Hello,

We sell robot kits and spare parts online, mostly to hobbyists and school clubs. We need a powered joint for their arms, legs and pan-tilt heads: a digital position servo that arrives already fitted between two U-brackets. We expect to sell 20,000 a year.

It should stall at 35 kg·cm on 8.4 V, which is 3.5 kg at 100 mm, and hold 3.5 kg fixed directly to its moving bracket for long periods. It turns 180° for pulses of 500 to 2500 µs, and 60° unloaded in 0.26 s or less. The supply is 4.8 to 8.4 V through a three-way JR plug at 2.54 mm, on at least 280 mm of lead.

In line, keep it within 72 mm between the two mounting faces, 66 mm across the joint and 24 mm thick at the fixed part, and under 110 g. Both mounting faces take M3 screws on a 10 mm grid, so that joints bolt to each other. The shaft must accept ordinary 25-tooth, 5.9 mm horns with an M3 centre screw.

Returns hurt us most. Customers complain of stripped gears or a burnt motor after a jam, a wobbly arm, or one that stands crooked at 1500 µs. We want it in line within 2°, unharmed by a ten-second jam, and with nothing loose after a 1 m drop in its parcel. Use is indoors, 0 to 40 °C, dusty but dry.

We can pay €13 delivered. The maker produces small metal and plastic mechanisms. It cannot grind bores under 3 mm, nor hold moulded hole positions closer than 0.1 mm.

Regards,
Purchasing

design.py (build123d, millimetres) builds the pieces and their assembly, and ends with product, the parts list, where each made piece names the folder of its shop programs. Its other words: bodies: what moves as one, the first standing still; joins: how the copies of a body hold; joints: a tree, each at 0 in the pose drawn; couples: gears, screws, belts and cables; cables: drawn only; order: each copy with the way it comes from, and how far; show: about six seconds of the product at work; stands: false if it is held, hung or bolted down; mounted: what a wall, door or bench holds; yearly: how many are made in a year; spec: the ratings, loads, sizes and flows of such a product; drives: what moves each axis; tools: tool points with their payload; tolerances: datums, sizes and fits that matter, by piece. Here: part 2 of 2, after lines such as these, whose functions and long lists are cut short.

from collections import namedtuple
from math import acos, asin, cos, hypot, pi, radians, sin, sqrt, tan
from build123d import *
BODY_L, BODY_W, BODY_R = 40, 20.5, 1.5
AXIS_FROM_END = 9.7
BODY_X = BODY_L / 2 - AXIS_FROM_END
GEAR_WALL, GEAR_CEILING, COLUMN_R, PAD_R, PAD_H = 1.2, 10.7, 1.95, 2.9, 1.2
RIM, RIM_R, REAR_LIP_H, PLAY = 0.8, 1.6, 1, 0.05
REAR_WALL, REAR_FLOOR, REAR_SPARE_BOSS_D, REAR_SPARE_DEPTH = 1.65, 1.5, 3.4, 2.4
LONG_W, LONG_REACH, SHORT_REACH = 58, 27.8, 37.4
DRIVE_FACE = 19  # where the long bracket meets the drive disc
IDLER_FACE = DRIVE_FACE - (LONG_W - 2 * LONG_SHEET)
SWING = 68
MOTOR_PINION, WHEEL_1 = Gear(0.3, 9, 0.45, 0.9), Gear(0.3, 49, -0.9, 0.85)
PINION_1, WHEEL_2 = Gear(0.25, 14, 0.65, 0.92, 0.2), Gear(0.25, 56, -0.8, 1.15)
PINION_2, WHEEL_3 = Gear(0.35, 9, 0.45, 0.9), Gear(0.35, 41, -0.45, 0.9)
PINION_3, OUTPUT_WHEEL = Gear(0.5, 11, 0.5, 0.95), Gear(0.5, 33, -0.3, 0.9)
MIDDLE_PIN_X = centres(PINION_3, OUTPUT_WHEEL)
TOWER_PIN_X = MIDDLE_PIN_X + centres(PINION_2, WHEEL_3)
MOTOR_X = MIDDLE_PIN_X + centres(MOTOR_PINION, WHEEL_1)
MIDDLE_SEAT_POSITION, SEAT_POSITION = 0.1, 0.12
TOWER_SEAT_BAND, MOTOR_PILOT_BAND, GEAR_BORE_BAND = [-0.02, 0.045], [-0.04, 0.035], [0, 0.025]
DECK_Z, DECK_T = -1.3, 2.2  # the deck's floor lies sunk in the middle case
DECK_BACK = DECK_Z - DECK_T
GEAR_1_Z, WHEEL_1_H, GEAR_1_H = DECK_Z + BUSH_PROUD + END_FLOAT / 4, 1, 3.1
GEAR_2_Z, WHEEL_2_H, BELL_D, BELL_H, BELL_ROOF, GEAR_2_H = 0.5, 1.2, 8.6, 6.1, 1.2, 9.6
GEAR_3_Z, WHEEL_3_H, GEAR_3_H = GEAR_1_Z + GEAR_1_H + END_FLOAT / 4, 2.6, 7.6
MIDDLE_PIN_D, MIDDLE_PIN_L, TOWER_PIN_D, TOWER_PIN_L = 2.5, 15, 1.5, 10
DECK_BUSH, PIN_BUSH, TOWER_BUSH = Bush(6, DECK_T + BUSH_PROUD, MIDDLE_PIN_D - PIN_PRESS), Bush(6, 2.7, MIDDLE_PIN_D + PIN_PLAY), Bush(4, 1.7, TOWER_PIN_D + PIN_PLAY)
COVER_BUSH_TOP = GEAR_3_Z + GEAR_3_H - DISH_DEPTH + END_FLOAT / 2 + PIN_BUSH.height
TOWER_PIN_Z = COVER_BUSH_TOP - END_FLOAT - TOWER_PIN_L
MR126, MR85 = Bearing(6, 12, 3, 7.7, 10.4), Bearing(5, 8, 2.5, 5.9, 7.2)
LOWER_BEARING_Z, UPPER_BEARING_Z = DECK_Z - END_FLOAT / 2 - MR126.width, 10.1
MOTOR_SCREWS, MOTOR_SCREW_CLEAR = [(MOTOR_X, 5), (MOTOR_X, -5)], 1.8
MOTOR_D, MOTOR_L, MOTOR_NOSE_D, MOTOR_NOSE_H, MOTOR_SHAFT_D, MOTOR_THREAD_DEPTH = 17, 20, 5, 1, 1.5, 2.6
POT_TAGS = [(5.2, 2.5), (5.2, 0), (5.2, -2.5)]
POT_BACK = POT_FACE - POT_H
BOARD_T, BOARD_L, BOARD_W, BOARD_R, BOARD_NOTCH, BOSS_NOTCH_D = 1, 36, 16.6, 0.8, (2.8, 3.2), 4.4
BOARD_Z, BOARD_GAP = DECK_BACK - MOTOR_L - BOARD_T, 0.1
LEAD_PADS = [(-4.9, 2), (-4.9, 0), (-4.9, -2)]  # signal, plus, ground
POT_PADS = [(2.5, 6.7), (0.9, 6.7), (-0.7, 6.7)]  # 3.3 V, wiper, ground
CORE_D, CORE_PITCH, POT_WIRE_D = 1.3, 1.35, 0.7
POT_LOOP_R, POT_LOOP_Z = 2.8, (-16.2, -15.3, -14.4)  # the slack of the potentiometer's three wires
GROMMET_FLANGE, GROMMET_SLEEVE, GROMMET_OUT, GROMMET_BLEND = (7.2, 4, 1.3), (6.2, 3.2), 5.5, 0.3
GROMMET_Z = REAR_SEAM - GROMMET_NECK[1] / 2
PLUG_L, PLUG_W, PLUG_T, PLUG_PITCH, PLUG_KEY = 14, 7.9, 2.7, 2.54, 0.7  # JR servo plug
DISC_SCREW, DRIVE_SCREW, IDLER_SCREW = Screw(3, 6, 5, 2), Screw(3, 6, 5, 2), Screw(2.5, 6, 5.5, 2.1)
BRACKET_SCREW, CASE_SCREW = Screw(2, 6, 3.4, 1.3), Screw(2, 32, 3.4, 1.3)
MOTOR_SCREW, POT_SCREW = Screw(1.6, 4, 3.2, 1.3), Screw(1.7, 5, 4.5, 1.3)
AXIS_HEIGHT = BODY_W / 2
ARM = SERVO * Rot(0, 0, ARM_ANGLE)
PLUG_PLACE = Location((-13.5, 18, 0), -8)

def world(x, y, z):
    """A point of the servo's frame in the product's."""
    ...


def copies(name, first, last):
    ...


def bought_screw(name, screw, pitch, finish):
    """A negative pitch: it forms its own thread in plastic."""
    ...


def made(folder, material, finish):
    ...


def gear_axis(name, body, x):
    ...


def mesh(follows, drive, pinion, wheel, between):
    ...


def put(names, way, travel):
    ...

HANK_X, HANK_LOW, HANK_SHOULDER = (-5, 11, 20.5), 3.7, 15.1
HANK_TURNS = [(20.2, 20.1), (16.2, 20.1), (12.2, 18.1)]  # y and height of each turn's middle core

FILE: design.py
def lead_core(k):
    """The way of one core (1 signal, 0 plus, -1 ground) from its pad on the board to the plug."""
    side, nose, exit_x = k * CORE_PITCH, AXIS_FROM_END + GROMMET_OUT, -GROMMET_Z
    left, crest, right = HANK_X
    outer, small = HANK_TURNS[0][0], (HANK_SHOULDER - HANK_LOW) / 2
    twist, tail = side * cos(radians(45)), PLUG_PLACE * Pos(PLUG_L, -k * PLUG_PITCH, PLUG_T / 2)
    way = [(world(*LEAD_PADS[1 - k], BOARD_Z + BOARD_T), [-1, 0.5, 0]),
           (world(REAR_WALL - AXIS_FROM_END, side, GROMMET_Z), [0, 1, 0]),
           ([exit_x, nose, AXIS_HEIGHT + side], [0, 1, 0]),
           ([exit_x - (outer - nose), outer, AXIS_HEIGHT + side], [-1, 0, 0]),
           ([(left + crest) / 2, outer - twist, (AXIS_HEIGHT + HANK_LOW) / 2 + twist], [-1, 0, -0.5])]
    for y, high in HANK_TURNS:
        y, large, last = y - side, (high - HANK_LOW) / 2, y == HANK_TURNS[-1][0]
        way += [([left, y, HANK_LOW], [-1, 0, 0]),
                ([left - large, y, HANK_LOW + large], [0, 0, 1]),
                ([left, y, high], [1, 0, 0]),
                ([crest, y, high], [1, 0, 0]),
                ([right, y, HANK_SHOULDER], [1, 0, -0.4]),
                ([right + small - 1, y, HANK_LOW + small], [0, 0, -1]),
                ([right - 2, y, PLUG_T / 2 if last else HANK_LOW], [-1, 0, 0])]
    way.append((list(tail.position), list(-tail.x_axis.direction)))
    return [["case", point, heading] for point, heading in way]


def pot_wire(k):
    """A wire lies in a loop between potentiometer and capacitor, so that it can be soldered with the board lifted off."""
    (x, y), (pad_x, pad_y), z, r = POT_TAGS[k], POT_PADS[k], POT_LOOP_Z[k], POT_LOOP_R
    tip = POT_BACK - 1.5
    turn = y - (tip - z)
    way = [((x, y, tip), [1, 0, 0]),
           ((x, turn, z), [0, 0, -1]),
           ((x - r, turn - r, z), [0, 1, 0]),
           ((x - 2 * r, turn, z), [0, 0, 1]),
           ((pad_x, pad_y - r, z), [0, 0, 1]),
           ((pad_x, pad_y, z - r), [1, 0, 0]),
           ((pad_x, pad_y, BOARD_Z + BOARD_T), [1, 0, 0])]
    return [["case", world(*point), heading] for point, heading in way]


FRONT, REAR = [-1, 0, 0], [1, 0, 0]
MOTOR = "brushed DC motor 17 x 20, plastic end cap, 8.4 V, 13000 rpm, 18 mN m and 3.1 A at stall"
POT = "servo potentiometer 5 kOhm linear, 9.5 mm, 320 degrees of track, no stop, shaft with one flat"
OUTPUT_BEARING = "ball bearing MR126, 6 x 12 x 3, greased"
IDLER_BEARING = "ball bearing MR85ZZ, 5 x 8 x 2.5, shielded and greased"
GEAR_STEEL = "case-hardening steel 16MnCr5"
DECK_BUSH_SEAT, PIN_BUSH_SEAT = [MIDDLE_PIN_X, 0, DECK_Z - DECK_T / 2], [MIDDLE_PIN_X, 0, COVER_BUSH_TOP - PIN_BUSH.height / 2]

product = {
    "name": "Dual-shaft robot servo with U-brackets",
    "yearly": 20000,
    "pieces": {
        "Long bracket": made("long_bracket", "aluminium 5052-H32", "matt anodised aluminium"),
        "Short bracket": made("short_bracket", "aluminium 5052-H32", "matt anodised aluminium"),
        "Drive disc": made("drive_disc", "aluminium 6061-T6", "aluminium"),
        "Idler disc": made("idler_disc", "aluminium 6061-T6", "aluminium"),
        "Gear cover": made("gear_cover", "PBT-GF30", "black plastic"),
        "Middle case": made("middle_case", "aluminium 6063-T6", "#d8140f anodised aluminium"),
        "Rear cover": made("rear_cover", "PBT-GF30", "black plastic"),
        "Gear deck": made("gear_deck", "PBT-GF30", "black plastic"),
        "Motor pinion": made("motor_pinion", "brass C360", "brass"),
        "First gear": made("first_gear", GEAR_STEEL, "steel"),
        "Second gear": made("second_gear", GEAR_STEEL, "steel"),
        "Third gear": made("third_gear", GEAR_STEEL, "steel"),
        "Output gear": made("output_gear", GEAR_STEEL, "steel"),
        "Potentiometer coupling": made("pot_coupling", "acetal (POM)", "white plastic"),
        "Deck bush": made("deck_bush", "brass C360", "brass"),
        "Pin bush": made("pin_bush", "brass C360", "brass"),
        "Tower bush": made("tower_bush", "brass C360", "brass"),
        "Grommet": made("grommet", "TPE", "black rubber"),
        "Control board": made("control_board", "FR4", "green plastic"),
        "Motor": {"bought": MOTOR, "finish": "zinc steel", "grams": 19,
                  "threads": [{"male": False, "d": MOTOR_SCREW.d, "pitch": 0.35, "from": [0, y, 0], "to": [0, y, -MOTOR_THREAD_DEPTH]} for _, y in MOTOR_SCREWS]},
        "Motor shaft": {"bought": MOTOR, "finish": "steel"},
        "Potentiometer": {"bought": POT, "finish": "black plastic", "grams": 0.9},
        "Potentiometer shaft": {"bought": POT, "finish": "black plastic", "grams": 0.2},
        "Output bearing outer ring": {"bought": OUTPUT_BEARING, "finish": "steel", "grams": 0.9},
        "Output bearing inner ring": {"bought": OUTPUT_BEARING, "finish": "steel", "grams": 0.4},
        "Idler bearing outer ring": {"bought": IDLER_BEARING, "finish": "steel", "grams": 0.25},
        "Idler bearing inner ring": {"bought": IDLER_BEARING, "finish": "steel", "grams": 0.1},
        "Middle pin": {"bought": "hardened and ground dowel pin, 2.5 x 15", "material": "bearing steel 100Cr6", "finish": "steel"},
        "Tower pin": {"bought": "hardened dowel pin ISO 8734, 1.5 x 10", "material": "bearing steel 100Cr6", "finish": "steel"},
        # The disc screws take the disc's whole 2.5 of thread, which strips at over twice their proof load
        "Disc screw": bought_screw("cross pan head screw M3 x 6, small head, with locking patch", DISC_SCREW, 0.5, "nickel"),
        "Drive screw": bought_screw("cross pan head screw M3 x 6, small head, with locking patch", DRIVE_SCREW, 0.5, "blackened steel"),
        "Idler screw": bought_screw("cross pan head tapping screw 2.5 x 6", IDLER_SCREW, -0.9, "nickel"),
        "Bracket screw": bought_screw("cross pan head tapping screw 2 x 6", BRACKET_SCREW, -0.63, "nickel"),
        "Case screw": bought_screw("cross pan head tapping screw 2 x 32", CASE_SCREW, -0.63, "blackened steel"),
        "Motor screw": {"bought": "ISO7045 M1.6x4"},  # set with threadlocker
        "Potentiometer screw": bought_screw("cross washer head tapping screw 1.7 x 5", POT_SCREW, -0.63, "nickel"),
        "Plug": {"bought": "JR servo plug, three sockets at 2.54 mm, 3 A", "finish": "black plastic", "grams": 0.5},
    },
    "bodies": {
        "case": ["Middle case-1"],
        "arm": ["Long bracket-1", "Drive disc-1", "Idler disc-1", "Drive screw-1", *copies("Disc screw", 1, 8), "Output gear-1",
                "Potentiometer coupling-1", "Potentiometer shaft-1",
                *copies("Output bearing inner ring", 1, 2), "Idler bearing outer ring-1"],
        "third gear": ["Third gear-1"],
        "second gear": ["Second gear-1"],
        "first gear": ["First gear-1"],
        "rotor": ["Motor shaft-1", "Motor pinion-1"],
    },
    "joins": [
        ["Motor pinion-1", "Motor shaft-1", "press"],
        ["Deck bush-1", "Gear deck-1", "press"],
        ["Middle pin-1", "Deck bush-1", "press"],
        ["Tower pin-1", "Gear deck-1", "press"],
        ["Pin bush-1", "Gear cover-1", "press"],
        ["Tower bush-1", "Gear cover-1", "press"],
        ["Output bearing outer ring-1", "Gear deck-1", "press"],
        ["Output bearing outer ring-2", "Gear cover-1", "press"],
        ["Idler bearing outer ring-1", "Idler disc-1", "press"],
        ["Potentiometer coupling-1", "Output gear-1", "press"],
        ["Potentiometer shaft-1", "Potentiometer coupling-1", "press"],
        ["Control board-1", "Motor-1", "solder"],
    ],
    "joints": [
        # 90 degrees each way from in line; the controller ends the travel, and there is no stop.
        # Without power the arm can fall until its web meets the case, at 136 degrees; the potentiometer's track reaches 160
        {"name": "swing", "type": "hinge", "on": "case", "moves": "arm", "at": world(0, 0, 0), "axis": [1, 0, 0], "range": [-90 - SWING, 90 - SWING]},
        gear_axis("third", "third gear", MIDDLE_PIN_X),
        gear_axis("second", "second gear", TOWER_PIN_X),
        gear_axis("first", "first gear", MIDDLE_PIN_X),
        gear_axis("motor", "rotor", MOTOR_X),
    ],
    "couples": [
        mesh("third", "swing", PINION_3, OUTPUT_WHEEL, ["Third gear-1", "Output gear-1"]),
        mesh("second", "third", PINION_2, WHEEL_3, ["Second gear-1", "Third gear-1"]),
        mesh("first", "second", PINION_1, WHEEL_2, ["First gear-1", "Second gear-1"]),
        mesh("motor", "first", MOTOR_PINION, WHEEL_1, ["Motor pinion-1", "First gear-1"]),
    ],
    # Bridge, shunt and lead leave the stalled motor 2.9 A, 17 mN m; x 298 x 70% (greased) = 3.5 N m, a third of it for long. 13000 rpm / 298 = 262 degrees a second
    # Stall is for moments only: it twists the long web with 98 MPa, of the 112 at which it yields, and the controller cuts it back after 2 s
    "drives": [{"joint": "swing", "by": ["Motor-1", "Motor shaft-1"], "rated": 1.1, "peak": 3.43, "speed": 262, "brake": False}],
    "tools": [{"on": "Long bracket-1", "at": list((ARM * Pos(LONG_REACH, 0, (DRIVE_FACE + IDLER_FACE) / 2)).position), "payload_kg": 3.5}],
    # Supply rail: 4.8 to 8.4 V, 3 A at stall, from the robot through the plug and the red and brown cores to J1; the robot's stop cuts it.
    # Logic rail: 3.3 V, 5 mA, from regulator U2.
    # Command: pulses of 500 to 2500 us on the orange core to J1, and on to controller U1, whose firmware is loaded at pad TP1 and is no part of this design.
    # Motor: its two tags are soldered into the board, on the H-bridge Q1 to Q4 (20 V power MOSFETs on copper pours, for the full stall current).
    #   Each MOSFET has its own line from U1, so the bridge drives, coasts and brakes; D2 and D3 hold a low side off while its high side is on.
    # Protection: shunt R11 gives U1 the motor's current and thermistor R13 its heat; U1 falls back to 1 A after 2 s of stall, and switches off at 80 C.
    # Potentiometer: three wires to RV1's pads (3.3 V, wiper to U1's converter, ground); R12 pulls an open wiper to 0 V, at which U1 stops. There is no brake.
    "cables": [
        *[{"d": CORE_D, "finish": colour, "through": lead_core(k)} for k, colour in ((1, "#f07d14 plastic"), (0, "#c8141e plastic"), (-1, "#46231e plastic"))],
        *[{"d": POT_WIRE_D, "finish": colour, "through": pot_wire(k)} for k, colour in enumerate(("red plastic", "white plastic", "black plastic"))],
    ],
    "order": [
        {"put": ["Middle case-1"]},
        {"group": "motor", "steps": [{"put": ["Motor-1", "Motor shaft-1"]}, put("Motor pinion-1", FRONT, 5)]},
        {"group": "deck", "steps": [
            {"put": ["Gear deck-1"]},
            put(["Deck bush-1", "Tower pin-1"], FRONT, 12),
            put(["Output bearing outer ring-1", "Output bearing inner ring-1"], FRONT, 10),
            {"put": ["First gear-1"], "path": [[0, 2.2, 0], [-15, 0, 0]]},  # down into the tray and under the tower's roof
            put("Middle pin-1", FRONT, 15),
            put(["Potentiometer-1", "Potentiometer shaft-1"], REAR, 25),
            put(copies("Potentiometer screw", 1, 2), REAR, 20),
            put("@motor", REAR, 25),
            put(copies("Motor screw", 1, 2), FRONT, 20)]},
        put("@deck", FRONT, 30),
        put("Control board-1", REAR, 10),
        put("Second gear-1", FRONT, 15),
        {"group": "output", "steps": [{"put": ["Output gear-1"]}, put("Potentiometer coupling-1", REAR, 10)]},
        put("@output", FRONT, 20),
        put("Third gear-1", FRONT, 20),
        # The gears are greased before the cover goes on
        {"group": "gear cover", "steps": [
            {"put": ["Gear cover-1"]},
            put(["Pin bush-1", "Tower bush-1"], REAR, 15),
            put(["Output bearing outer ring-2", "Output bearing inner ring-2"], REAR, 15)]},
        put("@gear cover", FRONT, 20),
        # Grommet and plug are on the lead before it is soldered to the board; the rear cover's notch slides over the grommet
        put("Grommet-1", REAR, 10),
        put("Rear cover-1", REAR, 15),
        put(copies("Case screw", 1, 4), FRONT, 40),
        put("Short bracket-1", [0, -1, 0], 30),
        put(copies("Bracket screw", 1, 3), FRONT, 12),
        put(copies("Bracket screw", 4, 7), REAR, 12),
        # The servo is powered and held at 1500 us while the disc goes on in line; U1 then stores what is left, half a spline tooth at most, as its zero
        put("Drive disc-1", FRONT, 8),
        {"group": "idler", "steps": [{"put": ["Idler disc-1"]}, put(["Idler bearing outer ring-1", "Idler bearing inner ring-1"], FRONT, 5)]},
        put("@idler", REAR, 8),
        put("Long bracket-1", [0, cos(radians(SWING)), sin(radians(SWING))], 30),
        put([*copies("Disc screw", 1, 4), "Drive screw-1"], FRONT, 12),
        put([*copies("Disc screw", 5, 8), "Idler screw-1"], REAR, 12),
        put("Plug-1", [0, 1, 0], 20),
    ],
    "tolerances": {
        "Gear deck": {"datums": [[BODY_X, BODY_W / 4, DECK_BACK], DECK_BUSH_SEAT, [0, MR126.outside / 2, LOWER_BEARING_Z + MR126.width / 2]],
                      "features": [{"at": DECK_BUSH_SEAT, "position": MIDDLE_SEAT_POSITION},
                                   {"at": [TOWER_PIN_X, 0, TOWER_PIN_Z + TOWER_PIN_D], "size": TOWER_SEAT_BAND, "position": SEAT_POSITION},
                                   {"at": [MOTOR_X + (MOTOR_NOSE_D + PLAY) / 2, 0, DECK_BACK + MOTOR_NOSE_H / 2], "size": MOTOR_PILOT_BAND, "position": SEAT_POSITION}]},
        "Gear cover": {"datums": [[BODY_X, (BODY_W - GEAR_WALL) / 2, 0], PIN_BUSH_SEAT, [0, 0, UPPER_BEARING_Z + MR126.width / 2]],
                       "features": [{"at": PIN_BUSH_SEAT, "position": MIDDLE_SEAT_POSITION},
                                    {"at": [TOWER_PIN_X, 0, COVER_BUSH_TOP - TOWER_BUSH.height / 2], "position": SEAT_POSITION}]},
        **{gear: {"features": [{"at": [0, 0, z], "size": GEAR_BORE_BAND}]} for gear, z in (("First gear", WHEEL_1_H), ("Second gear", BELL_H), ("Third gear", WHEEL_3_H))},
    },
    # In use the short bracket is bolted by its web to the link before it; those bolts belong to the robot
    "stands": False,
    "mounted": ["Short bracket-1"],
    "show": [
        {"move": {"swing": 90 - SWING}, "seconds": 0.7},
        {"move": {"swing": -SWING}, "seconds": 1.3},
        {"move": {"swing": -90 - SWING}, "seconds": 1.3},
        {"move": {"swing": 90 - SWING}, "seconds": 2},
        {"move": {"swing": 0}, "seconds": 0.7},
    ],
    "spec": {"grams": 109, "volts": 8.4, "loads": [{"joint": "swing", "newton_metres": 3.43}],
             "work": [{"drive": "motor", "by": "motor", "out": "swing", "travel": 180, "newtons": 3430, "rated": 17}]},
}
